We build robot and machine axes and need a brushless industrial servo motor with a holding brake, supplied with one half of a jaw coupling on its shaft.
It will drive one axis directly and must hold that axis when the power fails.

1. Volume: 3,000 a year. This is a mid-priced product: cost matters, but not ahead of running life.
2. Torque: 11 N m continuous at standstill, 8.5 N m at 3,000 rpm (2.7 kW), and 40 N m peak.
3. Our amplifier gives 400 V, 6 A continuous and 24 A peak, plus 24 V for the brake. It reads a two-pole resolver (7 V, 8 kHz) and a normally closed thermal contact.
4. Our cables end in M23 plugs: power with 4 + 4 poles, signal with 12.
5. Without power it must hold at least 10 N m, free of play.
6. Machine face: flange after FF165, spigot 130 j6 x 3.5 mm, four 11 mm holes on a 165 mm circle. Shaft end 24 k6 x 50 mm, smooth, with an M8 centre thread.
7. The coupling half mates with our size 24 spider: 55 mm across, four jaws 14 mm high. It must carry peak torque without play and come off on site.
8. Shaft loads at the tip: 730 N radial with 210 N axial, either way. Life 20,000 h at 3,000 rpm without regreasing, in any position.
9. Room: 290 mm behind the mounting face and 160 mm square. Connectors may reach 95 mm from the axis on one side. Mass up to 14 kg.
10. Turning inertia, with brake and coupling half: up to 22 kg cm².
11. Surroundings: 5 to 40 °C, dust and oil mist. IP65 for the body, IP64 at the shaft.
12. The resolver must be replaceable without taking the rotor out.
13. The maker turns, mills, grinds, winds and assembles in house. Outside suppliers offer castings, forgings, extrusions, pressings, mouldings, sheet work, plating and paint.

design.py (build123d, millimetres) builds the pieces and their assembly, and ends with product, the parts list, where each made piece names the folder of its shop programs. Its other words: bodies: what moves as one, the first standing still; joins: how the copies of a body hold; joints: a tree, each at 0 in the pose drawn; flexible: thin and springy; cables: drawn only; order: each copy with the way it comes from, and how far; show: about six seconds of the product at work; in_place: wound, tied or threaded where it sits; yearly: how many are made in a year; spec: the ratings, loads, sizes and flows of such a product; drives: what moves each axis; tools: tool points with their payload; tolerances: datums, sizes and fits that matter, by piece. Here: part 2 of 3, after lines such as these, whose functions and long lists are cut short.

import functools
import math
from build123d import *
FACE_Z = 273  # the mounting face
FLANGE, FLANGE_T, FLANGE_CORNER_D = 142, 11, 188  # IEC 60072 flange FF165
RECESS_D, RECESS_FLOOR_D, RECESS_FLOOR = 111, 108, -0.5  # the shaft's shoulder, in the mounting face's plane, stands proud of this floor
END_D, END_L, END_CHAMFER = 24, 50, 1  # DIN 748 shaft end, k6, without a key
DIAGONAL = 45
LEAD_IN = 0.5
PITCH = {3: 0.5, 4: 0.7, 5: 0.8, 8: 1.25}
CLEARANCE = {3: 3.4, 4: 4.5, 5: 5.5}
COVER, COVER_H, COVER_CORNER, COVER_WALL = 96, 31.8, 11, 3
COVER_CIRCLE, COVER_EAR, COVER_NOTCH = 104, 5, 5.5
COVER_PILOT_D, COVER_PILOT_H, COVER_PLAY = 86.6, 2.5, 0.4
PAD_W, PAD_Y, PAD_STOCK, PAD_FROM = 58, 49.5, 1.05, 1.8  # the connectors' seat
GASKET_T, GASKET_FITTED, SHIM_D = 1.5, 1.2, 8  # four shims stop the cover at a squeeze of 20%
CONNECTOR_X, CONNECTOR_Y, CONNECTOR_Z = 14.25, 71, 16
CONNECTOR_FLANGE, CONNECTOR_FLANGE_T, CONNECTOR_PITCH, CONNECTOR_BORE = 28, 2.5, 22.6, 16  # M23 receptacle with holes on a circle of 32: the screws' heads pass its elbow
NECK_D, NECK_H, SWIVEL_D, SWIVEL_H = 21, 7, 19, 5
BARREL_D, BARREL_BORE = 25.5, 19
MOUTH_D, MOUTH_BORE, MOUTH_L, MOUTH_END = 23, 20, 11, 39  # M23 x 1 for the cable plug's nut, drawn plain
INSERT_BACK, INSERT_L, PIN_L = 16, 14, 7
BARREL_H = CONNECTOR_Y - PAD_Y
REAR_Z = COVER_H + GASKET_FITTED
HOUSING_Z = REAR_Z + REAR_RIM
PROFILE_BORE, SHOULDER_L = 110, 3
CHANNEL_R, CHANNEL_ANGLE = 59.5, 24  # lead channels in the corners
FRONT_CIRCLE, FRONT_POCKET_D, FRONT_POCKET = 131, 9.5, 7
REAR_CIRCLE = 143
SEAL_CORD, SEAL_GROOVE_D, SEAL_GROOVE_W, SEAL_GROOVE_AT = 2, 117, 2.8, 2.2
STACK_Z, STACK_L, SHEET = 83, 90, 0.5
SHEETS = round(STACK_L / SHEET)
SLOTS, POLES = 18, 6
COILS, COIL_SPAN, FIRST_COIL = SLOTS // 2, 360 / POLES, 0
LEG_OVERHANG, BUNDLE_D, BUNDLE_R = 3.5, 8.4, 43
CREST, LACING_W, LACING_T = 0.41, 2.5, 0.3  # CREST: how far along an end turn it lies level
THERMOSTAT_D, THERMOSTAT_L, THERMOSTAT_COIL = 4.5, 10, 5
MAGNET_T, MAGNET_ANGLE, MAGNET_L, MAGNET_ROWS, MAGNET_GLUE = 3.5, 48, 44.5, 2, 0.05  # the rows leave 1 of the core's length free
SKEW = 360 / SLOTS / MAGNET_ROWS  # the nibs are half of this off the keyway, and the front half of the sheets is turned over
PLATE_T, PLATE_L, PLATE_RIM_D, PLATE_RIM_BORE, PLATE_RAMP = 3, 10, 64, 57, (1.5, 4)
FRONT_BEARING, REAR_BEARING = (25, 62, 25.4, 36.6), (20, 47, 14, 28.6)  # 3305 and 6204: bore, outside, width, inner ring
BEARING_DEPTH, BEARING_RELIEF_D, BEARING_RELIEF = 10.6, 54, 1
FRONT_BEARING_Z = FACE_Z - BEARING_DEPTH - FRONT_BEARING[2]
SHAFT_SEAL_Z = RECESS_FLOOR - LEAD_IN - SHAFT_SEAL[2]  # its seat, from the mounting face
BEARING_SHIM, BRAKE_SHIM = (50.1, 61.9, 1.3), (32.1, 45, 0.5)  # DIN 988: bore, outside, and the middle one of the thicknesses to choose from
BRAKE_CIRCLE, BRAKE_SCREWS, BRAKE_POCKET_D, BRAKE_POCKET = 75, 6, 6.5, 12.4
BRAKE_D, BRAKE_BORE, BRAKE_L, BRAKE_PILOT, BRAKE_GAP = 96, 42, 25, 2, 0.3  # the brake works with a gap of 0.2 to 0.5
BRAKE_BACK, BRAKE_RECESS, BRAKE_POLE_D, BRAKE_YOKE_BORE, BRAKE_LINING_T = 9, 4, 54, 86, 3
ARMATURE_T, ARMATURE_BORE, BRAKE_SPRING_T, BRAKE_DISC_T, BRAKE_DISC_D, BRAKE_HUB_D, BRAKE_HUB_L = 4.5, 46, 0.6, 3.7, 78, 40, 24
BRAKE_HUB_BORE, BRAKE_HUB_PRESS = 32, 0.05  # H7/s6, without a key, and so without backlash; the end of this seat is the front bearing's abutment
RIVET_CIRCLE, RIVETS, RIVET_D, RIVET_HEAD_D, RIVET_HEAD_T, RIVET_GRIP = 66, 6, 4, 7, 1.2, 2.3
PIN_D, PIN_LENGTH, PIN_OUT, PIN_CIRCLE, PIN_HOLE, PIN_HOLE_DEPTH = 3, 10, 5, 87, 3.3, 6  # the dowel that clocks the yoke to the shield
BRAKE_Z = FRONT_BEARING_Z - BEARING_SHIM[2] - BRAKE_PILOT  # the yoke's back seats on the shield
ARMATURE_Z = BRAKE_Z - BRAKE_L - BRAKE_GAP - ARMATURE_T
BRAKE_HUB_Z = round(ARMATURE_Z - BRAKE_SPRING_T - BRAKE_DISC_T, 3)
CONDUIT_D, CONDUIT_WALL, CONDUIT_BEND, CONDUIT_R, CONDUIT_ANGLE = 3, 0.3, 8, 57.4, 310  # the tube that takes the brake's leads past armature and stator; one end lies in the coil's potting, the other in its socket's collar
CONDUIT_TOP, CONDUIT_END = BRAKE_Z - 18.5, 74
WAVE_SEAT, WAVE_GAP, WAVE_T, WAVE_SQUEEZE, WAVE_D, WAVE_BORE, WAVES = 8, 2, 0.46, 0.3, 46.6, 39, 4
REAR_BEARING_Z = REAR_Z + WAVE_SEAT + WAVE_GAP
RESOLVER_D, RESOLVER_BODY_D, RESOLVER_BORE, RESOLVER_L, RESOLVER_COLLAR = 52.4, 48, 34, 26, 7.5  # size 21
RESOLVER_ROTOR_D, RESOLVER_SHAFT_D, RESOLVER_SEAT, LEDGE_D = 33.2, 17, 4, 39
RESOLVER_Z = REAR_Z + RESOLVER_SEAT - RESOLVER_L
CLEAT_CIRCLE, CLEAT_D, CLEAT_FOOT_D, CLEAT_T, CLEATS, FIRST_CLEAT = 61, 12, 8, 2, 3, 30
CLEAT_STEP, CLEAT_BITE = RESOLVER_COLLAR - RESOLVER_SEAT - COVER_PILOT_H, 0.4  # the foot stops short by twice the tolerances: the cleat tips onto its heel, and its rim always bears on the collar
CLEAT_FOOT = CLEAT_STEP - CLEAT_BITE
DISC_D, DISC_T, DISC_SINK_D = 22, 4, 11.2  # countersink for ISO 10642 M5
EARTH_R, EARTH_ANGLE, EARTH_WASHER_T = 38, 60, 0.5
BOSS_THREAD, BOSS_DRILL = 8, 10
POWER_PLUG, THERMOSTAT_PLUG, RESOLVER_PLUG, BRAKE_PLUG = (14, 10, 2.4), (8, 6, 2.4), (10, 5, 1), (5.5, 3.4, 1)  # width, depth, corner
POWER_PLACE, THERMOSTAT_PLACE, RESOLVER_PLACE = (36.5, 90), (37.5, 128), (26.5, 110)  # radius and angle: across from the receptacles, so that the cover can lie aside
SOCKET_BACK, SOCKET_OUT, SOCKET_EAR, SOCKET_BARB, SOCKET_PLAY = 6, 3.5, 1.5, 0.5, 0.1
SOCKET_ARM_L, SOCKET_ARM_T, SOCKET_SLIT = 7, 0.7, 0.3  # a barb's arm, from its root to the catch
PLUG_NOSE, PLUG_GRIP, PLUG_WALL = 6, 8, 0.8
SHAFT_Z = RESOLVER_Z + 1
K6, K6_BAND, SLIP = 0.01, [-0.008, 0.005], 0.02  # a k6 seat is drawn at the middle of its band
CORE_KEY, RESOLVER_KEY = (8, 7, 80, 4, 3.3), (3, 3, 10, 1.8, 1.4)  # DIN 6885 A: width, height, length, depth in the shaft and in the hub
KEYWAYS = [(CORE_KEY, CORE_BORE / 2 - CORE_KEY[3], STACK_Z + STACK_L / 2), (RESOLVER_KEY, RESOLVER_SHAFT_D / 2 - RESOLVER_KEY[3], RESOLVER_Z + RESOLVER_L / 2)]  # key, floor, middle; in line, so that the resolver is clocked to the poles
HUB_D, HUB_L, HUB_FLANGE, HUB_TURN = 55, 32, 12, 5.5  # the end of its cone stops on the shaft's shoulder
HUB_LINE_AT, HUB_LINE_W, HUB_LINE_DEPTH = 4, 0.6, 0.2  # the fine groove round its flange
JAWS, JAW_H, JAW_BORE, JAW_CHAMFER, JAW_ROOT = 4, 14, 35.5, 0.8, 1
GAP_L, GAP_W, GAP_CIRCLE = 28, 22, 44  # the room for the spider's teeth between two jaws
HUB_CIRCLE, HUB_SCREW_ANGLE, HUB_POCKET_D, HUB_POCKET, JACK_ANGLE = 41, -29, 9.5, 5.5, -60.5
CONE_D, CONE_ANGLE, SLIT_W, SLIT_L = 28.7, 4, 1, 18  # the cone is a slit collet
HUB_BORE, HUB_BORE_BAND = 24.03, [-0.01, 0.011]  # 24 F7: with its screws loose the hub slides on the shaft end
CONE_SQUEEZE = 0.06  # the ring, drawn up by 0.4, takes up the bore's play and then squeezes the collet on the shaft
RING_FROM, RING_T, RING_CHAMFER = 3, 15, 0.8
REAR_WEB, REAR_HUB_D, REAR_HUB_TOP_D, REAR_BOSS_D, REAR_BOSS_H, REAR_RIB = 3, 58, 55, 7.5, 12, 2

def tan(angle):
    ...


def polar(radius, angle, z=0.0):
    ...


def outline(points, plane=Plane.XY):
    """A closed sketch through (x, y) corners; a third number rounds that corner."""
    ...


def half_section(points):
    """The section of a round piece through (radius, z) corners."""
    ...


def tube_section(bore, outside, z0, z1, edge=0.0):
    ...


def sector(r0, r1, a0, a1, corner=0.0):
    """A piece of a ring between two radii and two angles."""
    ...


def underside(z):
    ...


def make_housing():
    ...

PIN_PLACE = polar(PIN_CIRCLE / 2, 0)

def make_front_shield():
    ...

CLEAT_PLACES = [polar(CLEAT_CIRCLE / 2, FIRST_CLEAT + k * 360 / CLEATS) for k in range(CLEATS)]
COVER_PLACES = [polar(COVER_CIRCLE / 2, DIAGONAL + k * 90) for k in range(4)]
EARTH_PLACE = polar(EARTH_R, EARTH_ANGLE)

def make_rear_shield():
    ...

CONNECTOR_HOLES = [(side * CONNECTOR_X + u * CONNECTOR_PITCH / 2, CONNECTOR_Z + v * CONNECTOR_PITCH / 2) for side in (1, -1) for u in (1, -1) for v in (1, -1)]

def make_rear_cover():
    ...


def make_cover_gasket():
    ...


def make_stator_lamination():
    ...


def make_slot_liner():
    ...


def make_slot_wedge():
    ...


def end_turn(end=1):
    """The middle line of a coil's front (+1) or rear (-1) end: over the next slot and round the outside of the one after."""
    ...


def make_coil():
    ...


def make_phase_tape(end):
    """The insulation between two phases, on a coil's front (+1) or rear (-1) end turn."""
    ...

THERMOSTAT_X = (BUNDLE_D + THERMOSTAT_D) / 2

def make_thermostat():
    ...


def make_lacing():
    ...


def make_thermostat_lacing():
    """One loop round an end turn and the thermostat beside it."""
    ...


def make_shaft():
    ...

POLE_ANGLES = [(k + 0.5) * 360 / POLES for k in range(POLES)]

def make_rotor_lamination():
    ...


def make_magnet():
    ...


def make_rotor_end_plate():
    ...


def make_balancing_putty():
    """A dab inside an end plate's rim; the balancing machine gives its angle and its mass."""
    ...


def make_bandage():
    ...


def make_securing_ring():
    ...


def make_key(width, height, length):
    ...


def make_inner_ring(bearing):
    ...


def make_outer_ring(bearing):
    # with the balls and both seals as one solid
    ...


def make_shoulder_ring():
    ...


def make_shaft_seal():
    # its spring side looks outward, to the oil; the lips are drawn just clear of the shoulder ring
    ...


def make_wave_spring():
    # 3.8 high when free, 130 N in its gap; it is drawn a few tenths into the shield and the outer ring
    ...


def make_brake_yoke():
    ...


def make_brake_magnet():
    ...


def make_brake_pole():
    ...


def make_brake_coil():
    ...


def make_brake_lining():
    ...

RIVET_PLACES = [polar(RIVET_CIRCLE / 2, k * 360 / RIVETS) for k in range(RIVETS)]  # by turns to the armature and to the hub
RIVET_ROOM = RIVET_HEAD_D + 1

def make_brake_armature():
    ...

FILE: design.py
def make_brake_spring():
    with BuildPart() as spring:
        revolve(tube_section(BRAKE_POLE_D, BRAKE_DISC_D, 0, BRAKE_SPRING_T), Axis.Z)
        with Locations(*RIVET_PLACES):
            Hole(RIVET_D / 2)
    return spring.part


def make_brake_rivet():
    """z = 0 is the face of the spring that the rivet draws against its partner."""
    head, shank = RIVET_HEAD_D / 2, RIVET_D / 2
    low, high = -BRAKE_SPRING_T - RIVET_HEAD_T, RIVET_GRIP + RIVET_HEAD_T
    with BuildPart() as rivet:
        revolve(half_section([(0, low), (head, low), (head, -BRAKE_SPRING_T), (shank, -BRAKE_SPRING_T), (shank, RIVET_GRIP), (head, RIVET_GRIP), (head, high), (0, high)]), Axis.Z)
    return rivet.part


def make_brake_hub():
    bore_r = BRAKE_HUB_BORE / 2
    with BuildPart() as hub:
        revolve(half_section([(bore_r + LEAD_IN, 0), (BRAKE_DISC_D / 2, 0), (BRAKE_DISC_D / 2, BRAKE_DISC_T), (BRAKE_HUB_D / 2, BRAKE_DISC_T), (BRAKE_HUB_D / 2, BRAKE_HUB_L), (bore_r, BRAKE_HUB_L), (bore_r, LEAD_IN)]), Axis.Z)
        with Locations(*[Location(p) * underside(0).location for p in RIVET_PLACES[1::2]]):
            CounterBoreHole(RIVET_D / 2, RIVET_ROOM / 2, BRAKE_DISC_T - RIVET_GRIP)
        with Locations(*RIVET_PLACES[0::2]):
            Hole(RIVET_ROOM / 2)
    return hub.part


CONDUIT_FOOT, CONDUIT_L = CONDUIT_R - BRAKE_YOKE_BORE / 2, CONDUIT_TOP - CONDUIT_END


def make_brake_conduit():
    """From the yoke's bore along +x, then down."""
    with BuildPart() as conduit:
        with BuildLine() as middle:
            FilletPolyline((0, 0, 0), (CONDUIT_FOOT, 0, 0), (CONDUIT_FOOT, 0, -CONDUIT_L), radius=CONDUIT_BEND)
        with BuildSketch(Plane.YZ):
            Circle(CONDUIT_D / 2)
            Circle(CONDUIT_D / 2 - CONDUIT_WALL, mode=Mode.SUBTRACT)
        sweep(path=middle.wire())
    return conduit.part


def make_conduit_bed():
    """Silicone round the conduit, in the rear mouth of its channel."""
    with BuildPart() as bed:
        extrude(sector(PROFILE_BORE / 2, CHANNEL_R, -4, 4, 1), SHOULDER_L, dir=(0, 0, 1))
        with Locations((CONDUIT_R, 0, 0)):
            Hole(CONDUIT_D / 2 + SLIP)
    return bed.part


# ================================================================ plugs: z = 0 is the socket's mouth, and the plug comes from -z
# Their contacts and latches are not drawn
SHIELD_WALL = COVER_PILOT_H + REAR_WEB
SOCKET_L = SOCKET_OUT + SHIELD_WALL + SOCKET_BACK
FREE_SOCKET_L = PLUG_NOSE + 4


def plug_nose(size, play=0.0):
    """What enters the socket; one cut corner is the key."""
    u, v = (side / 2 - PLUG_WALL + play for side in size[:2])
    corner, key = size[2] - PLUG_WALL + play, size[2]
    return outline([(-u, -v, corner), (u, -v, corner), (u, v - key), (u - key, v), (-u, v, corner)])


def make_plug(size):
    with BuildPart() as plug:
        with BuildSketch():
            RectangleRounded(*size)
        extrude(amount=-PLUG_GRIP)
        extrude(plug_nose(size), PLUG_NOSE, dir=(0, 0, 1))
        chamfer(plug.faces().sort_by(Axis.Z)[-1].edges(), 0.15)
    return plug.part


def make_socket(size, length):
    with BuildPart() as socket:
        with BuildSketch():
            RectangleRounded(*size)
        extrude(amount=length)
        chamfer(socket.faces().sort_by(Axis.Z)[0].edges(), 0.3)
        extrude(plug_nose(size, 0.05), PLUG_NOSE + 0.5, dir=(0, 0, 1), mode=Mode.SUBTRACT)
    return socket.part


def make_shield_socket(size):
    """Ears on the winding's side of the wall, barbs on the cover's; each barb stands on an arm that is slit free."""
    width, depth, corner = size
    arm = width - 2 * (corner + PLUG_WALL)
    barb = [(depth / 2 - 0.3, 1), (depth / 2, 1), (depth / 2 + SOCKET_PLAY + SOCKET_BARB, SOCKET_OUT), (depth / 2 - 0.3, SOCKET_OUT)]
    with BuildPart() as socket:
        add(make_socket(size, SOCKET_L))
        with BuildSketch(Plane.XY.offset(SOCKET_OUT + SHIELD_WALL)):
            RectangleRounded(width + 2 * SOCKET_EAR, depth - corner, 1)
        extrude(amount=SOCKET_EAR)
        with BuildSketch(), GridLocations(0, depth, 1, 2):
            Rectangle(arm + 2 * SOCKET_SLIT, 2 * (SOCKET_ARM_T + SOCKET_SLIT))
            Rectangle(arm, 2 * SOCKET_ARM_T, mode=Mode.SUBTRACT)
        extrude(amount=SOCKET_OUT + SOCKET_ARM_L, mode=Mode.SUBTRACT)
        for side in (1, -1):
            extrude(outline([(side * y, z) for y, z in barb], Plane.YZ), arm / 2, both=True)
    return socket.part


def make_brake_socket():
    """Its collar takes the conduit's end."""
    with BuildPart() as socket:
        add(make_socket(BRAKE_PLUG, FREE_SOCKET_L))
        revolve(tube_section(CONDUIT_D + 2 * SLIP, BRAKE_PLUG[1] + 0.3, FREE_SOCKET_L, FREE_SOCKET_L + 4), Axis.Z)
    return socket.part


# ================================================================ resolver
RESOLVER_SOCKET = Location((0, 0, 0), (0, 0, RESOLVER_PLACE[1])) * Plane(origin=(RESOLVER_PLACE[0], FREE_SOCKET_L / 2, RESOLVER_PLUG[0] / 2 + 1), x_dir=(0, 0, 1), z_dir=(0, -1, 0)).location


def make_resolver_stator():
    collar_r, step = (RESOLVER_D - SLIP) / 2, RESOLVER_L - RESOLVER_COLLAR
    socket = make_socket(RESOLVER_PLUG, FREE_SOCKET_L)
    with BuildPart() as stator:
        revolve(half_section([(RESOLVER_BORE / 2 + 4, 0), (RESOLVER_BODY_D / 2, 0), (RESOLVER_BODY_D / 2, step), (collar_r, step), (collar_r, RESOLVER_L - LEAD_IN), (collar_r - LEAD_IN, RESOLVER_L),
                              (RESOLVER_BORE / 2 + 2, RESOLVER_L), (RESOLVER_BORE / 2, RESOLVER_L - 2), (RESOLVER_BORE / 2, 2), (RESOLVER_BORE / 2 + 4, 2)]), Axis.Z)
        with Locations(RESOLVER_SOCKET):
            add(socket)
            with Locations((0, RESOLVER_PLUG[1] / 2, FREE_SOCKET_L / 2)):  # the socket's foot
                Box(RESOLVER_PLUG[0] - 2, 1.2, FREE_SOCKET_L - 2)
    return stator.part


def make_resolver_rotor():
    """The rotary transformer's ring below, the wound stack above."""
    with BuildPart() as rotor:
        revolve(tube_section(RESOLVER_SHAFT_D, DISC_D, 0, RESOLVER_L), Axis.Z)
        for d, z0, z1 in ((RESOLVER_ROTOR_D, 2, 9), (RESOLVER_ROTOR_D - 3, 11, 24), (RESOLVER_ROTOR_D, 14, 21)):
            revolve(tube_section(DISC_D, d, z0, z1), Axis.Z)
        Box(RESOLVER_SHAFT_D / 2 + RESOLVER_KEY[4], RESOLVER_KEY[0] + SLIP, RESOLVER_L, align=(Align.MIN, Align.CENTER, Align.MIN), mode=Mode.SUBTRACT)
    return rotor.part


def make_resolver_disc():
    with BuildPart() as disc:
        Cylinder(DISC_D / 2, DISC_T, align=(Align.CENTER, Align.CENTER, Align.MAX))
        chamfer(disc.edges().sort_by(Axis.Z)[-1], 0.3)
        CounterSinkHole(CLEARANCE[5] / 2, DISC_SINK_D / 2, counter_sink_angle=90)
    return disc.part


CLEAT_OUTSIDE = [(CLEAT_FOOT_D / 2, 0), (CLEAT_FOOT_D / 2, CLEAT_FOOT), (CLEAT_D / 2, CLEAT_FOOT), (CLEAT_D / 2, CLEAT_FOOT + CLEAT_T)]


def make_resolver_cleat():
    with BuildPart() as cleat:
        revolve(half_section([(CLEARANCE[3] / 2, 0), *CLEAT_OUTSIDE, (CLEARANCE[3] / 2, CLEAT_FOOT + CLEAT_T)]), Axis.Z)
    return cleat.part


# ================================================================ connectors: z = 0 is the cover's pad, the mouth looks along +x
CONNECTOR_SEAL = (17.5, 1.5)
BARREL = Plane.YZ.shift_origin((0, 0, BARREL_H))


def make_connector_base():
    bore, cord = CONNECTOR_SEAL
    with BuildPart() as base:
        with BuildSketch():
            RectangleRounded(CONNECTOR_FLANGE, CONNECTOR_FLANGE, 3)
            with GridLocations(CONNECTOR_PITCH, CONNECTOR_PITCH, 2, 2):
                Circle(CLEARANCE[3] / 2, mode=Mode.SUBTRACT)
        extrude(amount=CONNECTOR_FLANGE_T)
        revolve(half_section([(0, 0), (NECK_D / 2, 0), (NECK_D / 2, NECK_H), (SWIVEL_D / 2, NECK_H), (SWIVEL_D / 2, NECK_H + SWIVEL_H - LEAD_IN), (SWIVEL_D / 2 - LEAD_IN, NECK_H + SWIVEL_H), (0, NECK_H + SWIVEL_H)]), Axis.Z)
        Hole(CONNECTOR_BORE / 2)
        revolve(tube_section(bore - 0.3, bore + 2 * cord + 0.9, 0, 0.75 * cord), Axis.Z, mode=Mode.SUBTRACT)
    return base.part


def mitred_tube(d, start, end):
    """A round bar that rises from start and turns sharply toward +x, up to end."""
    with BuildPart() as tube:
        with BuildLine() as middle:
            Polyline((0, 0, start), (0, 0, BARREL_H), (end, 0, BARREL_H))
        with BuildSketch(Plane.XY.offset(start)):
            Circle(d / 2)
        sweep(path=middle.wire(), transition=Transition.RIGHT)
    return tube.part


def make_connector_elbow(nose):
    """nose: (x, diameter) along the barrel's end."""
    outside, inside = mitred_tube(BARREL_D, NECK_H, nose[0][0]), mitred_tube(BARREL_BORE, NECK_H, MOUTH_END)
    with BuildPart() as elbow:
        add(outside)
        revolve(outline([(nose[0][0], BARREL_H), *[(x, BARREL_H + d / 2) for x, d in nose], (nose[-1][0], BARREL_H)], Plane.XZ), Axis((0, 0, BARREL_H), (1, 0, 0)))
        add(inside, mode=Mode.SUBTRACT)
    return elbow.part


MOUTH_FROM = MOUTH_END - MOUTH_L
POWER_NOSE = [(23, BARREL_D), (23.5, 21.5), (25.5, 21.5), (26, MOUTH_D + 0.5), (MOUTH_FROM, MOUTH_D + 0.5)]
SIGNAL_NOSE = [(18, BARREL_D), (21, MOUTH_D), (MOUTH_FROM, MOUTH_D)]


def make_connector_mouth():
    with BuildPart() as mouth:
        revolve(tube_section(MOUTH_BORE, MOUTH_D, 0, MOUTH_L), Axis.Z)
        chamfer(mouth.faces().sort_by(Axis.Z)[-1].edges(), 0.4)
    return mouth.part


POWER_PINS = [(polar(5, a), 2) for a in (0, 90, 180, 270)] + [(polar(5.5, a), 1) for a in (45, 135, 225, 315)]
SIGNAL_PINS = [(polar(6, 40 * k), 1) for k in range(9)] + [(polar(2.2, 120 * k), 1) for k in range(3)]


def make_connector_insert(pins):
    with BuildPart() as insert:
        Cylinder(BARREL_BORE / 2, INSERT_L, align=(Align.CENTER, Align.CENTER, Align.MIN))
        with BuildSketch(Plane.XY.offset(INSERT_L)):
            Circle(BARREL_BORE / 2)
            Circle(BARREL_BORE / 2 - 1.2, mode=Mode.SUBTRACT)
            with Locations((BARREL_BORE / 2 - 1.3, 0)):
                Rectangle(2, 2)  # the key
            for place, d in pins:
                with Locations(place):
                    Circle(d / 2)
        extrude(amount=PIN_L)
    return insert.part


TERMINAL_T, TERMINAL_L, TERMINAL_SLEEVE = 0.8, 12, 3.6


def make_earth_terminal():
    with BuildPart() as terminal:
        with BuildSketch():
            Circle(4)
            Rectangle(TERMINAL_L, TERMINAL_SLEEVE, align=(Align.MIN, Align.CENTER))
            Circle(4.3 / 2, mode=Mode.SUBTRACT)
        extrude(amount=TERMINAL_T)
        with BuildSketch(Plane.YZ.offset(TERMINAL_L)):
            with Locations((0, TERMINAL_SLEEVE / 2 + 0.2)):
                Circle(TERMINAL_SLEEVE / 2 - 0.1)
        extrude(amount=-6)
    return terminal.part


# ================================================================ coupling hub: z = 0 is the end of its cone
def cone_r(z):
    return CONE_D / 2 + z * tan(CONE_ANGLE)


HUB_BACK, JAW_TOP = HUB_L - HUB_FLANGE, HUB_L + JAW_H
HUB_CONE = [(cone_r(0) - LEAD_IN, 0), (cone_r(LEAD_IN), LEAD_IN), (cone_r(HUB_BACK), HUB_BACK, 0.8), (HUB_D / 2 - LEAD_IN, HUB_BACK), (HUB_D / 2, HUB_BACK + LEAD_IN)]
HUB_INSIDE = [(JAW_BORE / 2, JAW_TOP), (JAW_BORE / 2, HUB_L, 0.8), (HUB_BORE / 2 + 0.3, HUB_L), (HUB_BORE / 2, HUB_L - 0.3), (HUB_BORE / 2, LEAD_IN), (HUB_BORE / 2 + LEAD_IN, 0)]
HUB_LINE = (HUB_D - 2 * HUB_LINE_DEPTH, HUB_BACK + HUB_LINE_AT, HUB_BACK + HUB_LINE_AT + HUB_LINE_W)  # floor diameter, walls
HUB_SCREWS = [polar(HUB_CIRCLE / 2, HUB_SCREW_ANGLE + k * 360 / JAWS) for k in range(JAWS)]
JACK_HOLES = [polar(HUB_CIRCLE / 2, JACK_ANGLE + k * 180) for k in range(2)]  # M5 threads that push the ring off


def make_jaw_hub():
    with BuildPart() as gap:
        with BuildSketch(Plane.XY.offset(HUB_L)):
            SlotOverall(GAP_L, GAP_W, rotation=90)
        extrude(amount=JAW_H + 1)
        fillet(gap.faces().sort_by(Axis.Z)[0].edges(), JAW_ROOT)
    with BuildPart() as hub:
        revolve(half_section([*HUB_CONE, (HUB_D / 2, JAW_TOP), *HUB_INSIDE]), Axis.Z)
        revolve(tube_section(HUB_LINE[0], HUB_D + 2, *HUB_LINE[1:]), Axis.Z, mode=Mode.SUBTRACT)
        with PolarLocations(GAP_CIRCLE / 2, JAWS, 180 / JAWS):
            add(gap.part, mode=Mode.SUBTRACT)
        chamfer(hub.edges().group_by(Axis.Z)[-1], JAW_CHAMFER)
        Box(SLIT_W, HUB_D, SLIT_L, align=(Align.CENTER, Align.CENTER, Align.MIN), mode=Mode.SUBTRACT)
        with Locations((0, 0, HUB_L)):
            with Locations(*HUB_SCREWS):
                CounterBoreHole(CLEARANCE[5] / 2, HUB_POCKET_D / 2, HUB_POCKET)
            with Locations(*JACK_HOLES):
                Hole(5 / 2)
    return hub.part


RING_OUTSIDE = [(HUB_D / 2 - RING_CHAMFER, RING_T), (HUB_D / 2, RING_T - RING_CHAMFER), (HUB_D / 2, RING_CHAMFER), (HUB_D / 2 - RING_CHAMFER, 0)]
RING_INSIDE = [(cone_r(RING_FROM + z) - CONE_SQUEEZE / 2 + edge, z) for z, edge in ((RING_T, LEAD_IN), (RING_T - LEAD_IN, 0), (0.3, 0), (0, 0.3))]


def make_clamping_ring():
    with BuildPart() as ring:
        revolve(half_section([*RING_OUTSIDE, *RING_INSIDE[::-1]]), Axis.Z)
        with Locations(*HUB_SCREWS):
            Hole(5 / 2)
    return ring.part


# ================================================================ standard parts
HEADS = {3: (5.5, 2.5), 4: (7, 3), 5: (8.5, 4)}  # ISO 4762: head, key


def make_cap_screw(d, length):
    head, key = HEADS[d]
    tip = 0.12 * d
    with BuildPart() as screw:
        revolve(half_section([(0, -length), (d / 2 - tip, -length), (d / 2, tip - length), (d / 2, 0), (head / 2, 0), (head / 2, 0.9 * d), (head / 2 - 0.1 * d, d), (0, d)]), Axis.Z)
        with BuildSketch(Plane.XY.offset(d)):
            RegularPolygon(key / 2, 6, major_radius=False)
        extrude(amount=-0.55 * d, mode=Mode.SUBTRACT)
    return screw.part


def make_disc_screw(d=5, length=12):
    with BuildPart() as screw:
        revolve(half_section([(0, -length), (d / 2 - 0.5, -length), (d / 2, 0.5 - length), (d / 2, (d - DISC_SINK_D) / 2), (DISC_SINK_D / 2, 0), (0, 0)]), Axis.Z)
        with BuildSketch():
            RegularPolygon(3 / 2, 6, major_radius=False)
        extrude(amount=-2.2, mode=Mode.SUBTRACT)
    return screw.part


def make_washer(bore, outside, thickness):
    with BuildPart() as washer:
        revolve(tube_section(bore, outside, 0, thickness), Axis.Z)
    return washer.part


def make_dowel():
    with BuildPart() as dowel:
        Cylinder(PIN_D / 2, PIN_LENGTH, align=(Align.CENTER, Align.CENTER, Align.MIN))
        chamfer(dowel.edges().filter_by(GeomType.CIRCLE), 0.3)
    return dowel.part


def make_o_ring(bore, cord):
    with BuildPart() as ring:
        Torus((bore + cord) / 2, cord / 2)
    return ring.part


# ================================================================ places
def at(z, angle=0.0):
    return Location((0, 0, z), (0, 0, angle))


DOWN = Location((0, 0, 0), (0, 180, 0))
STACK_MID, STACK_TOP = STACK_Z + STACK_L / 2, STACK_Z + STACK_L
PILOT_Z = REAR_Z - COVER_PILOT_H
POWER = Plane(origin=(CONNECTOR_X, -PAD_Y, CONNECTOR_Z), x_dir=(1, 0, 0), z_dir=(0, -1, 0)).location
SIGNAL = Plane(origin=(-CONNECTOR_X, -PAD_Y, CONNECTOR_Z), x_dir=(-1, 0, 0), z_dir=(0, -1, 0)).location
EARTH = Location(EARTH_PLACE) * at(PILOT_Z, EARTH_ANGLE + 90) * DOWN
HUB = at(FACE_Z, HUB_TURN)
CONDUIT = at(CONDUIT_TOP, CONDUIT_ANGLE) * Location((BRAKE_YOKE_BORE / 2, 0, 0))
POWER_MOUTH, THERMOSTAT_MOUTH = (Location(polar(*place)) * at(PILOT_Z - SOCKET_OUT, place[1] - 90) for place in (POWER_PLACE, THERMOSTAT_PLACE))
BRAKE_MOUTH = Location(polar(CONDUIT_R, CONDUIT_ANGLE)) * at(CONDUIT_END - FREE_SOCKET_L, CONDUIT_ANGLE - 90)
RESOLVER_MOUTH = at(RESOLVER_Z) * RESOLVER_SOCKET
OVER = Location((0, 0, SHEET), (180, 0, 0))
MAGNET_PLACES = [(STACK_Z + (row + 0.5) * STACK_L / MAGNET_ROWS, angle + (0.5 - row) * SKEW) for row in range(MAGNET_ROWS) for angle in POLE_ANGLES]
PLATE_PLACES = [at(STACK_TOP), at(STACK_Z) * DOWN]
BRAKE_SEATS = [Location(polar(BRAKE_CIRCLE / 2, k * 360 / BRAKE_SCREWS, FACE_Z + RECESS_FLOOR - BRAKE_POCKET)) for k in range(BRAKE_SCREWS)]
COIL_ANGLES = [FIRST_COIL + k * 360 / COILS for k in range(COILS)]


def on_crest(coil, end):
    """Across a coil's front (+1) or rear (-1) end turn at its crest, with x away from the stack."""
    p, way = end_turn() @ CREST, end_turn() % CREST
    return at(STACK_MID, COIL_ANGLES[coil]) * Plane(origin=(p.X, p.Y, end * p.Z), x_dir=(0, 0, end), z_dir=(way.X, way.Y, 0)).location


def on_rear_end(coil, t):
    """The point under a coil's rear end turn, a share t along it."""
    p = (end_turn() @ t).rotate(Axis.Z, COIL_ANGLES[coil % COILS])
    return Vector(p.X, p.Y, STACK_MID - p.Z - BUNDLE_D / 2)


THERMOSTAT = on_crest(THERMOSTAT_COIL, -1) * Location((THERMOSTAT_X, 0, 0), (180, 0, 0))
LACED = [(coil, end) for coil in range(COILS) for end in (1, -1) if (coil, end) != (THERMOSTAT_COIL, -1)]

if __name__ == "__main__":
    stator_lamination, rotor_lamination, magnet = make_stator_lamination(), make_rotor_lamination(), make_magnet()
    liner, wedge, coil, lacing = make_slot_liner(), make_slot_wedge(), make_coil(), make_lacing()
    end_plate, securing_ring, cleat = make_rotor_end_plate(), make_securing_ring(), make_resolver_cleat()
    shield_screw, brake_screw, hub_screw = make_cap_screw(5, 16), make_cap_screw(3, 30), make_cap_screw(5, 20)
    cover_screw, cleat_screw, connector_screw = make_cap_screw(4, 12), make_cap_screw(3, 8), make_cap_screw(3, 6)
    shield_seal, connector_seal = make_o_ring(SEAL_GROOVE_D - 0.5, SEAL_CORD), make_o_ring(*CONNECTOR_SEAL)
    shim, putty = make_washer(4.1, SHIM_D, GASKET_FITTED), make_balancing_putty()
    front_tape, rear_tape = make_phase_tape(1), make_phase_tape(-1)
    base, mouth, rivet = make_connector_base(), make_connector_mouth(), make_brake_rivet()
    core_key, resolver_key = (Location((floor, 0, z)) * make_key(*key[:3]) for key, floor, z in KEYWAYS)
    seal_at = SEAL_GROOVE_AT + SEAL_GROOVE_W / 2
    mouth_at, insert_at = BARREL.offset(MOUTH_FROM).location, BARREL.offset(INSERT_BACK).location

    assembly = Compound(children=[
        at(HOUSING_Z) * make_housing(),  # Housing-1
        at(FACE_Z) * make_front_shield(),  # Front shield-1
        at(REAR_Z) * make_rear_shield(),  # Rear shield-1
        at(0) * make_rear_cover(),  # Rear cover-1
        at(COVER_H - (GASKET_T - GASKET_FITTED) / 2) * make_cover_gasket(),  # Cover gasket-1
        *[Location(p) * at(COVER_H) * shim for p in COVER_PLACES],  # Cover shim
        *[at(z) * shield_seal for z in (FACE_Z - FLANGE_T - seal_at, HOUSING_Z + seal_at)],  # Shield O-ring
        *[Location(polar(FRONT_CIRCLE / 2, DIAGONAL + 90 * k, FACE_Z - FRONT_POCKET)) * shield_screw for k in range(4)],  # Front shield screw, thread lock
        *[Location(polar(REAR_CIRCLE / 2, DIAGONAL + 90 * k, REAR_Z)) * DOWN * shield_screw for k in range(4)],  # Rear shield screw, thread lock
        *[Location(p) * at(COVER_H - COVER_EAR) * DOWN * cover_screw for p in COVER_PLACES],  # Cover screw, thread lock
        *[at(STACK_Z + k * SHEET) * stator_lamination for k in range(SHEETS)],  # Stator lamination
        *[at(STACK_MID, k * 360 / SLOTS) * liner for k in range(SLOTS)],  # Slot liner
        *[at(STACK_MID, k * 360 / SLOTS) * wedge for k in range(SLOTS)],  # Slot wedge
        *[at(STACK_MID, angle) * coil for angle in COIL_ANGLES],  # Stator coil
        *[at(STACK_MID, angle) * front_tape for angle in COIL_ANGLES],  # Front phase tape
        *[at(STACK_MID, angle) * rear_tape for angle in COIL_ANGLES],  # Rear phase tape
        *[on_crest(*place) * lacing for place in LACED],  # Lacing
        THERMOSTAT * make_thermostat(),  # Thermostat-1
        on_crest(THERMOSTAT_COIL, -1) * make_thermostat_lacing(),  # Thermostat lacing-1
        at(SHAFT_Z) * make_shaft(),  # Shaft-1
        core_key,  # Core key-1
        *[at(STACK_Z + k * SHEET) * (at(0) if k < SHEETS // MAGNET_ROWS else OVER) * rotor_lamination for k in range(SHEETS)],  # Rotor lamination
        *[at(*place) * magnet for place in MAGNET_PLACES],  # Rotor magnet
        *[place * end_plate for place in PLATE_PLACES],  # Rotor end plate
        *[place * at((PLATE_T + PLATE_L) / 2) * putty for place in PLATE_PLACES],  # Balancing putty
        at(STACK_MID) * make_bandage(),  # Rotor bandage-1
        *[place * securing_ring for place in (at(STACK_TOP + PLATE_L), at(STACK_Z - PLATE_L) * DOWN)],  # Securing ring
        at(FRONT_BEARING_Z) * make_inner_ring(FRONT_BEARING),  # Front bearing inner ring-1
        at(FRONT_BEARING_Z) * make_outer_ring(FRONT_BEARING),  # Front bearing outer ring-1
        at(REAR_BEARING_Z) * make_inner_ring(REAR_BEARING),  # Rear bearing inner ring-1
        at(REAR_BEARING_Z) * make_outer_ring(REAR_BEARING),  # Rear bearing outer ring-1
        at(FACE_Z - BEARING_DEPTH) * make_shoulder_ring(),  # Shoulder ring-1
        at(FACE_Z + SHAFT_SEAL_Z) * make_shaft_seal(),  # Shaft seal-1
        at(BRAKE_Z + BRAKE_PILOT) * make_washer(*BEARING_SHIM),  # Bearing shim-1
        at(REAR_Z + WAVE_SEAT) * make_wave_spring(),  # Wave spring-1
        at(BRAKE_Z) * make_brake_yoke(),  # Brake yoke-1
        at(BRAKE_Z) * make_brake_magnet(),  # Brake magnet-1
        at(BRAKE_Z) * make_brake_pole(),  # Brake pole-1
        at(BRAKE_Z) * make_brake_coil(),  # Brake coil-1
        at(BRAKE_Z) * make_brake_lining(),  # Brake lining-1
        at(ARMATURE_Z) * make_brake_armature(),  # Brake armature-1
        at(ARMATURE_Z - BRAKE_SPRING_T) * make_brake_spring(),  # Brake spring-1
        at(BRAKE_HUB_Z) * make_brake_hub(),  # Brake hub-1
        *[Location(p) * (at(ARMATURE_Z - BRAKE_SPRING_T) * DOWN if k % 2 else at(ARMATURE_Z)) * rivet for k, p in enumerate(RIVET_PLACES)],  # Brake rivet
        at(BRAKE_HUB_Z - BRAKE_SHIM[2]) * make_washer(*BRAKE_SHIM),  # Brake gap shim-1
        Location(PIN_PLACE) * at(BRAKE_Z + PIN_OUT - PIN_LENGTH) * make_dowel(),  # Brake dowel-1
        *[seat * brake_screw for seat in BRAKE_SEATS],  # Brake screw, thread lock
        CONDUIT * make_brake_conduit(),  # Brake conduit-1
        at(STACK_Z - SHOULDER_L, CONDUIT_ANGLE) * make_conduit_bed(),  # Conduit bed-1
        BRAKE_MOUTH * make_brake_socket(),  # Brake socket-1
        BRAKE_MOUTH * make_plug(BRAKE_PLUG),  # Brake plug-1
        resolver_key,  # Resolver key-1
        at(RESOLVER_Z) * make_resolver_stator(),  # Resolver stator-1
        at(RESOLVER_Z) * make_resolver_rotor(),  # Resolver rotor-1
        at(RESOLVER_Z - DISC_T) * DOWN * make_resolver_disc(),  # Resolver disc-1
        at(RESOLVER_Z - DISC_T) * DOWN * make_disc_screw(),  # Resolver screw, thread lock-1
        *[Location(p) * at(PILOT_Z - CLEAT_BITE) * DOWN * cleat for p in CLEAT_PLACES],  # Resolver cleat
        *[Location(p) * at(PILOT_Z - CLEAT_STEP - CLEAT_T) * DOWN * cleat_screw for p in CLEAT_PLACES],  # Cleat screw, thread lock
        RESOLVER_MOUTH * make_plug(RESOLVER_PLUG),  # Resolver plug-1
        POWER_MOUTH * make_shield_socket(POWER_PLUG),  # Power socket-1
        POWER_MOUTH * make_plug(POWER_PLUG),  # Power plug-1
        THERMOSTAT_MOUTH * make_shield_socket(THERMOSTAT_PLUG),  # Thermostat socket-1
        THERMOSTAT_MOUTH * make_plug(THERMOSTAT_PLUG),  # Thermostat plug-1
        EARTH * make_earth_terminal(),  # Earth terminal-1
        EARTH * at(TERMINAL_T) * make_washer(4.3, 9, EARTH_WASHER_T),  # Earth washer-1
        EARTH * at(TERMINAL_T + EARTH_WASHER_T) * make_cap_screw(4, 8),  # Earth screw-1
        POWER * base,  # Power connector base-1
        POWER * make_connector_elbow(POWER_NOSE),  # Power connector elbow-1
        POWER * mouth_at * mouth,  # Power connector mouth-1
        POWER * insert_at * make_connector_insert(POWER_PINS),  # Power connector insert-1
        SIGNAL * base,  # Signal connector base-1
        SIGNAL * make_connector_elbow(SIGNAL_NOSE),  # Signal connector elbow-1
        SIGNAL * mouth_at * mouth,  # Signal connector mouth-1
        SIGNAL * insert_at * make_connector_insert(SIGNAL_PINS),  # Signal connector insert-1
        *[place * at(0.375 * CONNECTOR_SEAL[1]) * connector_seal for place in (POWER, SIGNAL)],  # Connector O-ring
        *[Location((x, -PAD_Y - CONNECTOR_FLANGE_T, z), (90, 0, 0)) * connector_screw for x, z in CONNECTOR_HOLES],  # Connector screw, thread lock
        HUB * make_jaw_hub(),  # Jaw hub-1
        HUB * at(RING_FROM) * make_clamping_ring(),  # Clamping ring-1
        *[HUB * Location(p) * at(HUB_L - HUB_POCKET) * hub_screw for p in HUB_SCREWS],  # Hub screw, thread lock
    ])


# ================================================================ leads
# Supplies, all from the amplifier in its cabinet, which holds their fuses and the current limit; the leads have class F insulation:
#   motor     3 x 400 V PWM, 6 A lasting, 24 A peak: power pins U, V, W, leads of 1.5 mm2 by the power plug to the coils, three in series a phase, in star
#   earth     power pin PE, an unbroken lead of 1.5 mm2 to the ring terminal on the rear shield, which seats on the housing's bare face; the same pin earths the connector's shell and the cover
#   brake     24 V DC, 0.75 A, from the amplifier's brake output through the stop circuit's contact: power pins Br+, Br-, leads of 0.25 mm2 by the power plug, the brake plug and the conduit
#   resolver  7 V at 8 kHz, 50 mA, from the amplifier's feedback input: signal pins R1, R2 and S1 to S4, leads of 0.14 mm2 to the resolver plug
#   thermostat  normally closed, into the same feedback input: two signal pins, leads of 0.25 mm2 by the thermostat plug
# The stop button, in the cabinet, drops the amplifier's enable and the brake's 24 V.
# Each lead runs a part of a turn on both sides of the rear shield, so that shield and cover can be held aside while they are plugged.
PHASE_WIRE, LINK_WIRE, FINE_WIRE = 2.2, 1.4, 1
LEAD_BEND, LOOP_END = 9.5, -54
START, FINISH, FIRST_PHASE = 0.2, 0.29, 7  # where a coil's two ends leave its rear end turn, and the coil that phase U starts in
DOWNWARD, UPWARD, OUTWARD = (0, 0, -1), (0, 0, 1), (0, -1, 0)

PHASES = [("blue", 4.2, 7, 2.5), ("red", 0, 9.5, 0), ("black", -4.2, 12, -2.5)]  # colour, place along the plug, bend behind it, height in the bundle
BRAKE_PAIR = [("red", 1, 5, 0.6), ("blue", -1, 6.2, -0.6)]  # colour, side, bend, height
ROW = 2.1  # the phases lie in the power plug's inner row, the brake's pair in the outer


def lead(d, colour, points):
    return {"d": d, "finish": f"{colour} plastic", "through": [["stator", list(p), list(way)] for p, way in points]}


def seen_from(place, points):
    """Points and their ways, given in the coordinates of a piece at that place."""
    frame = Plane(place)
    return [(frame.from_local_coords(p), frame.from_local_coords(way) - frame.origin) for p, way in points]


def backward(points):
    return [(p, -Vector(way)) for p, way in points[::-1]]


def behind(mouth, end, x, y, bend, side):
    """Out of the back of a socket (end +1) or its plug (-1), and a quarter turn toward one side."""
    z = SOCKET_L if end > 0 else -PLUG_GRIP
    return seen_from(mouth, [((x, y, z), (0, 0, end)), ((x + side * bend, y, z + end * bend), (side, 0, 0))])


def round_the_axis(radius, z, a0, a1):
    count = max(round(abs(a1 - a0) / 25), 1)
    angles = [a0 + (a1 - a0) * k / count for k in range(count + 1)]
    return [(polar(radius, a, z), polar(1, a + math.copysign(90, a1 - a0))) for a in angles]


def into_connector(side, u, v):
    """Through the cover's wall and the elbow to the back of the insert; u and v place the lead in the bundle."""
    x, z, bend = side * (CONNECTOR_X + u), CONNECTOR_Z + v, LEAD_BEND - u
    return [((x, -PAD_Y, z), OUTWARD), ((x, -CONNECTOR_Y + u + bend, z), OUTWARD), ((x + side * bend, -CONNECTOR_Y + u, z), (side, 0, 0)), ((side * (CONNECTOR_X + INSERT_BACK), -CONNECTOR_Y + u, z), (side, 0, 0))]


def service_loop(side, u, v, start):
    """Round the resolver from an angle, power on one side and signals on the other, and on into that side's connector."""
    return [*round_the_axis(POWER_PLACE[0] + u, CONNECTOR_Z + v, start, 90 + side * (LOOP_END - 90)), *into_connector(side, u, v)]


def coil_link(first, t0, second, t1, radius, z):
    a0, a1 = (COIL_ANGLES[0] + k * 360 / COILS + t * COIL_SPAN * 0.75 for k, t in ((first, t0), (second, t1)))
    return lead(LINK_WIRE, "yellow", [(on_rear_end(first, t0), DOWNWARD), *round_the_axis(radius, z, a0 + 14, a1 - 18), (on_rear_end(second, t1), UPWARD)])


def phase_leads(coil, colour, x, bend, v):
    """From the winding to the power socket, and from its plug to the receptacle."""
    socket, start = backward(behind(POWER_MOUTH, 1, x, -ROW, bend, 1)), coil * 360 / COILS - 360
    inner = [(on_rear_end(coil, START), DOWNWARD), *round_the_axis(POWER_PLACE[0] - ROW, socket[0][0].Z, start + 32, 44), *socket]
    return [lead(PHASE_WIRE, colour, inner), lead(PHASE_WIRE, colour, [*behind(POWER_MOUTH, -1, x, -ROW, bend, 1), *service_loop(1, -ROW, v, 25)])]


def brake_leads(colour, side, bend, v):
    """From the coil through the conduit to its socket, from the brake plug to the power socket, and from the power plug to the receptacle."""
    y = side * 0.55
    conduit = seen_from(CONDUIT, [((0, y, 0), (1, 0, 0)), ((CONDUIT_FOOT - CONDUIT_BEND, y, 0), (1, 0, 0)), ((CONDUIT_FOOT, y, -CONDUIT_BEND), DOWNWARD), ((CONDUIT_FOOT, y, -CONDUIT_L), DOWNWARD)])
    plug = seen_from(BRAKE_MOUTH, [((-side * 1.25, 0, -PLUG_GRIP), DOWNWARD)])
    socket = backward(behind(POWER_MOUTH, 1, side * ROW, ROW, bend + 3, 1))
    loop = round_the_axis(CONDUIT_R - 8, socket[0][0].Z, CONDUIT_ANGLE - 340, 20)
    return [lead(FINE_WIRE, colour, conduit), lead(FINE_WIRE, colour, [*plug, *loop, *socket]),
            lead(FINE_WIRE, colour, [*behind(POWER_MOUTH, -1, side * ROW, ROW, bend, 1), *service_loop(1, ROW, v, 25)])]


def thermostat_leads(side):
    bend = 7 - side * 0.75
    socket = backward(behind(THERMOSTAT_MOUTH, 1, -side * 1.5, 0, bend + 1, -1))
    inner = [*seen_from(THERMOSTAT, [((side * 0.75, 0, THERMOSTAT_L / 2), UPWARD)]), *round_the_axis(THERMOSTAT_PLACE[0] + 2, socket[0][0].Z, 190, 165), *socket]
    return [lead(FINE_WIRE, "white", inner), lead(FINE_WIRE, "white", [*behind(THERMOSTAT_MOUTH, -1, -side * 1.5, 0, bend, -1), *service_loop(-1, 2.5, side * 0.75, 175)])]


def resolver_lead(colour, u, v):
    return lead(FINE_WIRE, colour, [*seen_from(RESOLVER_MOUTH, [((v, -u, -PLUG_GRIP), DOWNWARD)]), *service_loop(-1, u - 1.5, v, 175)])


def earth_lead():
    sleeve = seen_from(EARTH, [((TERMINAL_L, 0, TERMINAL_SLEEVE / 2 + 0.2), (1, 0, 0))])
    return lead(PHASE_WIRE, "green", [*sleeve, (polar(EARTH_R, 15, CONNECTOR_Z + 6), polar(1, 15 - 90)), *service_loop(1, 0.5, 4, -20)])


cables = [
    *[cable for k, phase in enumerate(PHASES) for cable in phase_leads(FIRST_PHASE + k, *phase)],
    *[coil_link(k, FINISH, k + 3, START, 47 + 2.5 * (k % 3), STACK_Z - 28.5) for k in range(FIRST_PHASE, FIRST_PHASE + COILS - 3)],
    *[coil_link(k, FINISH, k + 1, FINISH, 37, STACK_Z - 27.5) for k in (FIRST_PHASE + COILS - 3, FIRST_PHASE + COILS - 2)],  # the star point
    earth_lead(),
    *[cable for wire in BRAKE_PAIR for cable in brake_leads(*wire)],
    *[resolver_lead(colour, u, v) for colour, u, v in (("red", -1, 2.5), ("black", -1, 0), ("yellow", -1, -2.5), ("blue", 1, 2.5), ("orange", 1, 0), ("grey", 1, -2.5))],
    *[cable for side in (1, -1) for cable in thermostat_leads(side)],
]


# ================================================================ product
def copies(name, count):
    return [f"{name}-{k + 1}" for k in range(count)]


def put(names, way, travel):
    return {"put": [names] if isinstance(names, str) else list(names), "from": list(way), "travel": travel}


def stacked(sheets):
    return [{"put": sheets[:1]}, *[put(sheet, UP, 1) for sheet in sheets[1:]]]


def coil_in(slot):
    """Coils start in the even slots and return in the odd ones."""
    start = slot * 360 / SLOTS - slot % 2 * COIL_SPAN
    return coils[round((start - FIRST_COIL) * COILS / 360) % COILS]


def receptacle(kind):
    """One wired receptacle goes on the cover whole. Its elbow is swivelled a quarter turn each way to give the driver the two screws under the barrel."""
    side = 1 if kind == "Power" else -1
    screws = [(name, x, z) for name, (x, z) in zip(copies("Connector screw, thread lock", len(CONNECTOR_HOLES)), CONNECTOR_HOLES) if x * side > 0]
    return [put([f"{kind} connector {part}-1" for part in ("base", "elbow", "mouth", "insert")], OUTWARD, 20),
            *[{"put": [name], "path": [[0, -6.1, 0], [0, 0, math.copysign(15, z - CONNECTOR_Z)]]} if abs(x) > CONNECTOR_X else put(name, OUTWARD, 40) for name, x, z in screws]]


def female(d, start, end):
    return {"male": False, "d": d, "pitch": PITCH[d], "from": list(start), "to": list(end)}


BLACK, UP, BELOW = "#2c2b2d paint", (0, 0, 1), (0, 0, -1)
FIELD_UNIT = "permanent-magnet holding brake 12 N m, 24 V 18 W, field unit"
ARMATURE_SET = "permanent-magnet holding brake 12 N m, armature set"
RESOLVER = "frameless two-pole resolver, size 21, 7 V 8 kHz, with a keyed 6-pole socket and its plug"
POWER_SOCKET = "M23 angled swivel receptacle, power, 4 + 4 poles, 630 V 30 A, earth pin bonded to its shell"
SIGNAL_SOCKET = "M23 angled swivel receptacle, signal, 12 poles"
SEALED = "with two contact seals, greased for life with synthetic polyurea grease, rated to 150 C"
FRONT_BALLS, REAR_BALLS = f"double-row angular-contact bearing 3305-2RS, clearance C3, {SEALED}", f"BEARING 6204-2RS, clearance C3, {SEALED}"
INNER_PLUGS = {"Power": ("crimp connector, 3 + 2 poles, 600 V 25 A, keyed and latched, snap-in socket and plug", 4),
               "Thermostat": ("crimp connector, 2 poles, 250 V 5 A, keyed and latched, snap-in socket and plug", 1),
               "Brake": ("crimp connector, 2 poles at 2.5 mm, 3 A, keyed and latched, socket and plug", 0.3)}  # name, grams a half
stator_sheets, rotor_sheets, magnets = copies("Stator lamination", SHEETS), copies("Rotor lamination", SHEETS), copies("Rotor magnet", POLES * MAGNET_ROWS)
liners, wedges, coils = copies("Slot liner", SLOTS), copies("Slot wedge", SLOTS), copies("Stator coil", COILS)
lacings, tapes = copies("Lacing", len(LACED)), copies("Front phase tape", COILS) + copies("Rear phase tape", COILS)
end_plates, putties = copies("Rotor end plate", 2), copies("Balancing putty", 2)
field_unit = ["Brake yoke-1", "Brake magnet-1", "Brake pole-1", "Brake coil-1", "Brake lining-1"]
armature_set = ["Brake hub-1", "Brake spring-1", "Brake armature-1", *copies("Brake rivet", RIVETS)]
front_bearing, rear_bearing = ([f"{end} bearing {ring} ring-1" for ring in ("inner", "outer")] for end in ("Front", "Rear"))
bearing_seats = [[(bore + K6) / 2, 0, z + width / 2 - SHAFT_Z] for (bore, _, width, _), z in ((FRONT_BEARING, FRONT_BEARING_Z), (REAR_BEARING, REAR_BEARING_Z))]

product = {
    "name": "Servo motor 6SM77K-3000-G with holding brake and resolver",
    "yearly": 3000,
    "pieces": {
        "Housing": {"folder": "housing", "material": "aluminium 6063-T6", "finish": BLACK, "inside": "aluminium"},
        "Front shield": {"folder": "front_shield", "material": "aluminium A356", "finish": "aluminium"},  # its edges are painted black
        "Rear shield": {"folder": "rear_shield", "material": "aluminium A380", "finish": BLACK},
        "Rear cover": {"folder": "rear_cover", "material": "aluminium A380", "finish": BLACK},
        "Cover gasket": {"folder": "cover_gasket", "material": "rubber FKM", "finish": "black rubber"},
        "Stator lamination": {"folder": "stator_lamination", "material": "electrical steel M400-50A", "finish": "steel"},
        "Slot liner": {"folder": "slot_liner", "material": "PET", "finish": "#efe9d2 plastic"},
        "Slot wedge": {"folder": "slot_wedge", "material": "PET", "finish": "#efe9d2 plastic", "flexible": True},
        "Shaft": {"folder": "shaft", "material": "steel C45", "finish": "steel"},
        "Rotor lamination": {"folder": "rotor_lamination", "material": "electrical steel M400-50A", "finish": "steel"},
        "Rotor end plate": {"folder": "rotor_end_plate", "material": "aluminium 6061-T6", "finish": "aluminium"},
        "Securing ring": {"folder": "securing_ring", "material": "aluminium 6061-T6", "finish": "aluminium"},
        "Shoulder ring": {"folder": "shoulder_ring", "material": "steel C45", "finish": "steel"},  # hard chromed outside and ground, as the seal's lip runs there
        "Brake conduit": {"folder": "brake_conduit", "material": "stainless steel 304", "finish": "steel"},
        "Resolver disc": {"folder": "resolver_disc", "material": "free-cutting steel 11SMnPb30", "finish": "zinc steel"},
        "Resolver cleat": {"folder": "resolver_cleat", "material": "free-cutting steel 11SMnPb30", "finish": "zinc steel"},
        "Jaw hub": {"folder": "jaw_hub", "material": "aluminium 7075-T6", "finish": "#6e6950 anodised"},
        "Clamping ring": {"folder": "clamping_ring", "material": "alloy steel 42CrMo4", "finish": "steel"},
        "Stator coil": {"bought": "enamelled copper wire 1.0, class F, 52 turns", "material": "copper", "finish": "copper", "grams": 118},  # its turns are drawn as one solid
        **{f"{end} phase tape": {"bought": "aramid paper tape, class F", "finish": "#efe9d2 plastic", "grams": 0.2} for end in ("Front", "Rear")},
        "Lacing": {"bought": "polyester lacing tape 2.5 mm", "finish": "#e6d9a8 plastic", "grams": 0.1},
        "Thermostat lacing": {"bought": "polyester lacing tape 2.5 mm wide", "finish": "#e6d9a8 plastic", "grams": 0.1},
        "Thermostat": {"bought": "bimetal thermostat 145 C, normally closed, insulated", "finish": "white plastic", "grams": 1},
        "Rotor magnet": {"bought": "sintered NdFeB arc magnet N38SH, 3.5 x 44.5, 48 deg", "finish": "nickel", "grams": 30.6},
        "Balancing putty": {"bought": "two-part epoxy balancing putty", "finish": "#3d6fb0 plastic", "grams": 0.3},
        "Rotor bandage": {"bought": "glass fibre banding tape, epoxy soaked", "finish": "#d6cf9a plastic", "grams": 16},
        "Front bearing inner ring": {"bought": FRONT_BALLS, "material": "bearing steel 100Cr6", "finish": "steel", "grams": 100},
        "Front bearing outer ring": {"bought": FRONT_BALLS, "material": "bearing steel 100Cr6", "finish": "steel", "grams": 250},
        "Rear bearing inner ring": {"bought": REAR_BALLS, "material": "bearing steel 100Cr6", "finish": "steel", "grams": 30},
        "Rear bearing outer ring": {"bought": REAR_BALLS, "material": "bearing steel 100Cr6", "finish": "steel", "grams": 78},
        # the bearing's shim is non-magnetic: it keeps the brake coil's flux from closing through bearing, shaft and armature
        "Bearing shim": {"bought": "shim ring DIN 988 50 x 62, stainless A4, selected from 1.1 to 1.6 in steps of 0.05", "material": "stainless steel 316", "finish": "steel", "grams": 10.8},
        "Brake gap shim": {"bought": "shim ring DIN 988 32 x 45, selected from 0.1 to 1 in steps of 0.05", "material": "steel DC01", "finish": "steel", "grams": 3.1},
        "Wave spring": {"bought": "bearing preload wave spring for a 47 bore, 4 waves, free 3.8, 130 N at 2", "material": "spring steel", "finish": "blackened steel", "grams": 2, "flexible": True},
        "Brake yoke": {"bought": FIELD_UNIT, "material": "mild steel S235", "finish": "zinc steel", "grams": 565,
                       "threads": [female(3, polar(BRAKE_CIRCLE / 2, a), polar(BRAKE_CIRCLE / 2, a, -BOSS_THREAD)) for a in range(0, 360, 360 // BRAKE_SCREWS)]},
        "Brake magnet": {"bought": FIELD_UNIT, "finish": "nickel", "grams": 31.5},
        "Brake pole": {"bought": FIELD_UNIT, "material": "mild steel S235", "finish": "zinc steel", "grams": 169},
        "Brake coil": {"bought": FIELD_UNIT, "material": "copper", "finish": "copper", "grams": 160},
        "Brake lining": {"bought": FIELD_UNIT, "finish": "#5a4632 plastic", "grams": 20},
        "Brake armature": {"bought": ARMATURE_SET, "material": "mild steel S235", "finish": "blackened steel", "grams": 188},
        "Brake spring": {"bought": ARMATURE_SET, "material": "spring steel", "finish": "steel", "grams": 11.4},
        "Brake hub": {"bought": ARMATURE_SET, "material": "steel C45", "finish": "zinc steel", "grams": 181},
        "Brake rivet": {"bought": ARMATURE_SET, "material": "mild steel S235", "finish": "steel", "grams": 1},
        "Brake dowel": {"bought": "ISO2338 3x10"},
        "Conduit bed": {"bought": "neutral-cure silicone sealant, a bead", "material": "silicone", "finish": "white plastic", "grams": 0.1},
        "Resolver key": {"bought": "parallel key DIN 6885 A 3 x 3 x 10", "material": "steel C45", "finish": "steel", "grams": 0.7},
        "Core key": {"bought": "parallel key DIN 6885 A 8 x 7 x 80", "material": "steel C45", "finish": "steel", "grams": 34},
        "Resolver stator": {"bought": RESOLVER, "finish": "aluminium", "grams": 150},
        "Resolver rotor": {"bought": RESOLVER, "finish": "copper", "grams": 80},
        "Resolver plug": {"bought": RESOLVER, "material": "PA6-GF30 V0", "finish": "white plastic", "grams": 1},
        **{f"{kind} {half}": {"bought": unit, "material": "PA6-GF30 V0", "finish": "white plastic", "grams": grams} for kind, (unit, grams) in INNER_PLUGS.items() for half in ("socket", "plug")},
        "Earth terminal": {"bought": "crimp ring terminal M4, 1.5 mm2", "material": "copper", "finish": "tin", "grams": 1},
        **{f"{kind} connector {part}": {"bought": unit, "finish": finish, "grams": grams}
           for kind, unit in (("Power", POWER_SOCKET), ("Signal", SIGNAL_SOCKET))
           for part, finish, grams in (("base", "#1e1d1f paint", 13), ("elbow", "#1e1d1f paint", 52), ("mouth", "zinc steel", 8), ("insert", "#8a5a36 plastic", 9))},
        "Cover shim": {"bought": "shim ring DIN 988 4 x 8 x 1.2", "material": "steel DC01", "finish": "zinc steel", "grams": 0.4},
        "Earth washer": {"bought": "DIN137 M4"},
        "Shield O-ring": {"bought": "ORING 116x2", "material": "rubber FKM"},  # drawn a little stretched, as in its groove
        "Connector O-ring": {"bought": "ORING 17.5x1.5", "material": "rubber FKM"},
        "Shaft seal": {"bought": "radial shaft seal AS 32x45x7, FKM, with a dust lip", "material": "rubber FKM", "finish": "black rubber", "grams": 12},
        "Front shield screw, thread lock": {"bought": "ISO4762 M5x16", "finish": "blackened steel"},
        "Rear shield screw, thread lock": {"bought": "ISO4762 M5x16", "finish": "blackened steel"},
        "Hub screw, thread lock": {"bought": "ISO4762 M5x20", "finish": "blackened steel"},
        "Brake screw, thread lock": {"bought": "ISO4762 M3x30", "finish": "zinc steel"},
        "Cover screw, thread lock": {"bought": "ISO4762 M4x12"},
        "Resolver screw, thread lock": {"bought": "ISO10642 M5x12"},
        "Cleat screw, thread lock": {"bought": "ISO4762 M3x8"},
        "Earth screw": {"bought": "ISO4762 M4x8"},
        "Connector screw, thread lock": {"bought": "ISO4762 M3x6", "finish": "blackened steel"},
    },
    "bodies": {
        "stator": ["Housing-1"],
        "rotor": ["Shaft-1", "Core key-1", *rotor_sheets, *magnets, *end_plates, *putties, "Rotor bandage-1", *copies("Securing ring", 2),
                  front_bearing[0], rear_bearing[0], "Shoulder ring-1", *armature_set, "Brake gap shim-1", "Resolver key-1", "Resolver rotor-1", "Resolver disc-1", "Resolver screw, thread lock-1",
                  "Jaw hub-1", "Clamping ring-1", *copies("Hub screw, thread lock", JAWS)],
    },
    "joins": [
        *[[below, above, "glue"] for sheets in (stator_sheets, rotor_sheets) for below, above in zip(sheets, sheets[1:])],  # bonding varnish
        *[[sheet, "Housing-1", "press"] for sheet in stator_sheets],  # shrunk
        *[[sheet, "Shaft-1", "press"] for sheet in rotor_sheets],
        ["Core key-1", "Shaft-1", "glue"],  # the same epoxy fills its play in the core
        *[[name, rotor_sheets[SHEETS // MAGNET_ROWS * (k // POLES) + SHEETS // MAGNET_ROWS // 2], "glue"] for k, name in enumerate(magnets)],
        *[[name, "Rotor bandage-1", "glue"] for name in magnets],
        *[[plate, "Shaft-1", "press"] for plate in end_plates],
        *[[plate, sheet, "glue"] for plate, sheet in zip(end_plates, (rotor_sheets[-1], rotor_sheets[0]))],  # with the magnets' epoxy
        *[[putty, plate, "glue"] for putty, plate in zip(putties, end_plates)],
        *[[ring, partner, "glue"] for ring, plate in zip(copies("Securing ring", 2), end_plates) for partner in ("Rotor bandage-1", plate)],  # bedded in the bandage's resin
        *[[name, stator_sheets[SHEETS // 2], "glue"] for name in liners],
        *[[name, coil_in(slot), "glue"] for names in (liners, wedges) for slot, name in enumerate(names)],
        *[[name, coils[coil], "tie"] for name, (coil, _) in zip(lacings, LACED)],
        *[[name, coils[k % COILS], "tie"] for k, name in enumerate(tapes)],
        ["Thermostat lacing-1", coils[THERMOSTAT_COIL], "tie"],
        ["Thermostat-1", "Thermostat lacing-1", "glue"],  # tied in, then varnished with the winding
        [front_bearing[0], "Shaft-1", "press"],
        [rear_bearing[0], "Shaft-1", "press"],
        *[["Brake magnet-1", iron, "glue"] for iron in ("Brake yoke-1", "Brake pole-1")],  # as the brake is sold
        ["Brake hub-1", "Shaft-1", "press"],
        ["Shoulder ring-1", "Shaft-1", "press"],
        ["Shaft seal-1", "Front shield-1", "press"],
        ["Brake dowel-1", "Brake yoke-1", "press"],
        *[["Brake conduit-1", partner, "glue"] for partner in ("Brake yoke-1", "Brake socket-1", "Conduit bed-1")],
        ["Conduit bed-1", "Housing-1", "glue"],
        *[[f"{kind} socket-1", "Rear shield-1", "snap"] for kind in ("Power", "Thermostat")],
        ["Jaw hub-1", "Shaft-1", "clamp"],  # a slit collet, which the ring closes
        ["Clamping ring-1", "Jaw hub-1", "press"],  # a taper, drawn up by the hub's four screws at 6 N m
    ],
    "joints": [{"name": "shaft", "type": "hinge", "on": "stator", "moves": "rotor", "at": [0, 0, FACE_Z], "axis": [0, 0, 1]}],
    # 11 N m lasting at standstill, falling to 8.5 at full speed; every coil and magnet takes part
    "drives": [{"joint": "shaft", "by": ["Stator coil-1", "Rotor magnet-1"], "rated": 11, "peak": 40, "speed": 18000, "brake": True}],
    "tools": [{"on": "Shaft-1", "at": [0, 0, FACE_Z + END_L], "payload_kg": 21}],  # the permitted axial load, 210 N
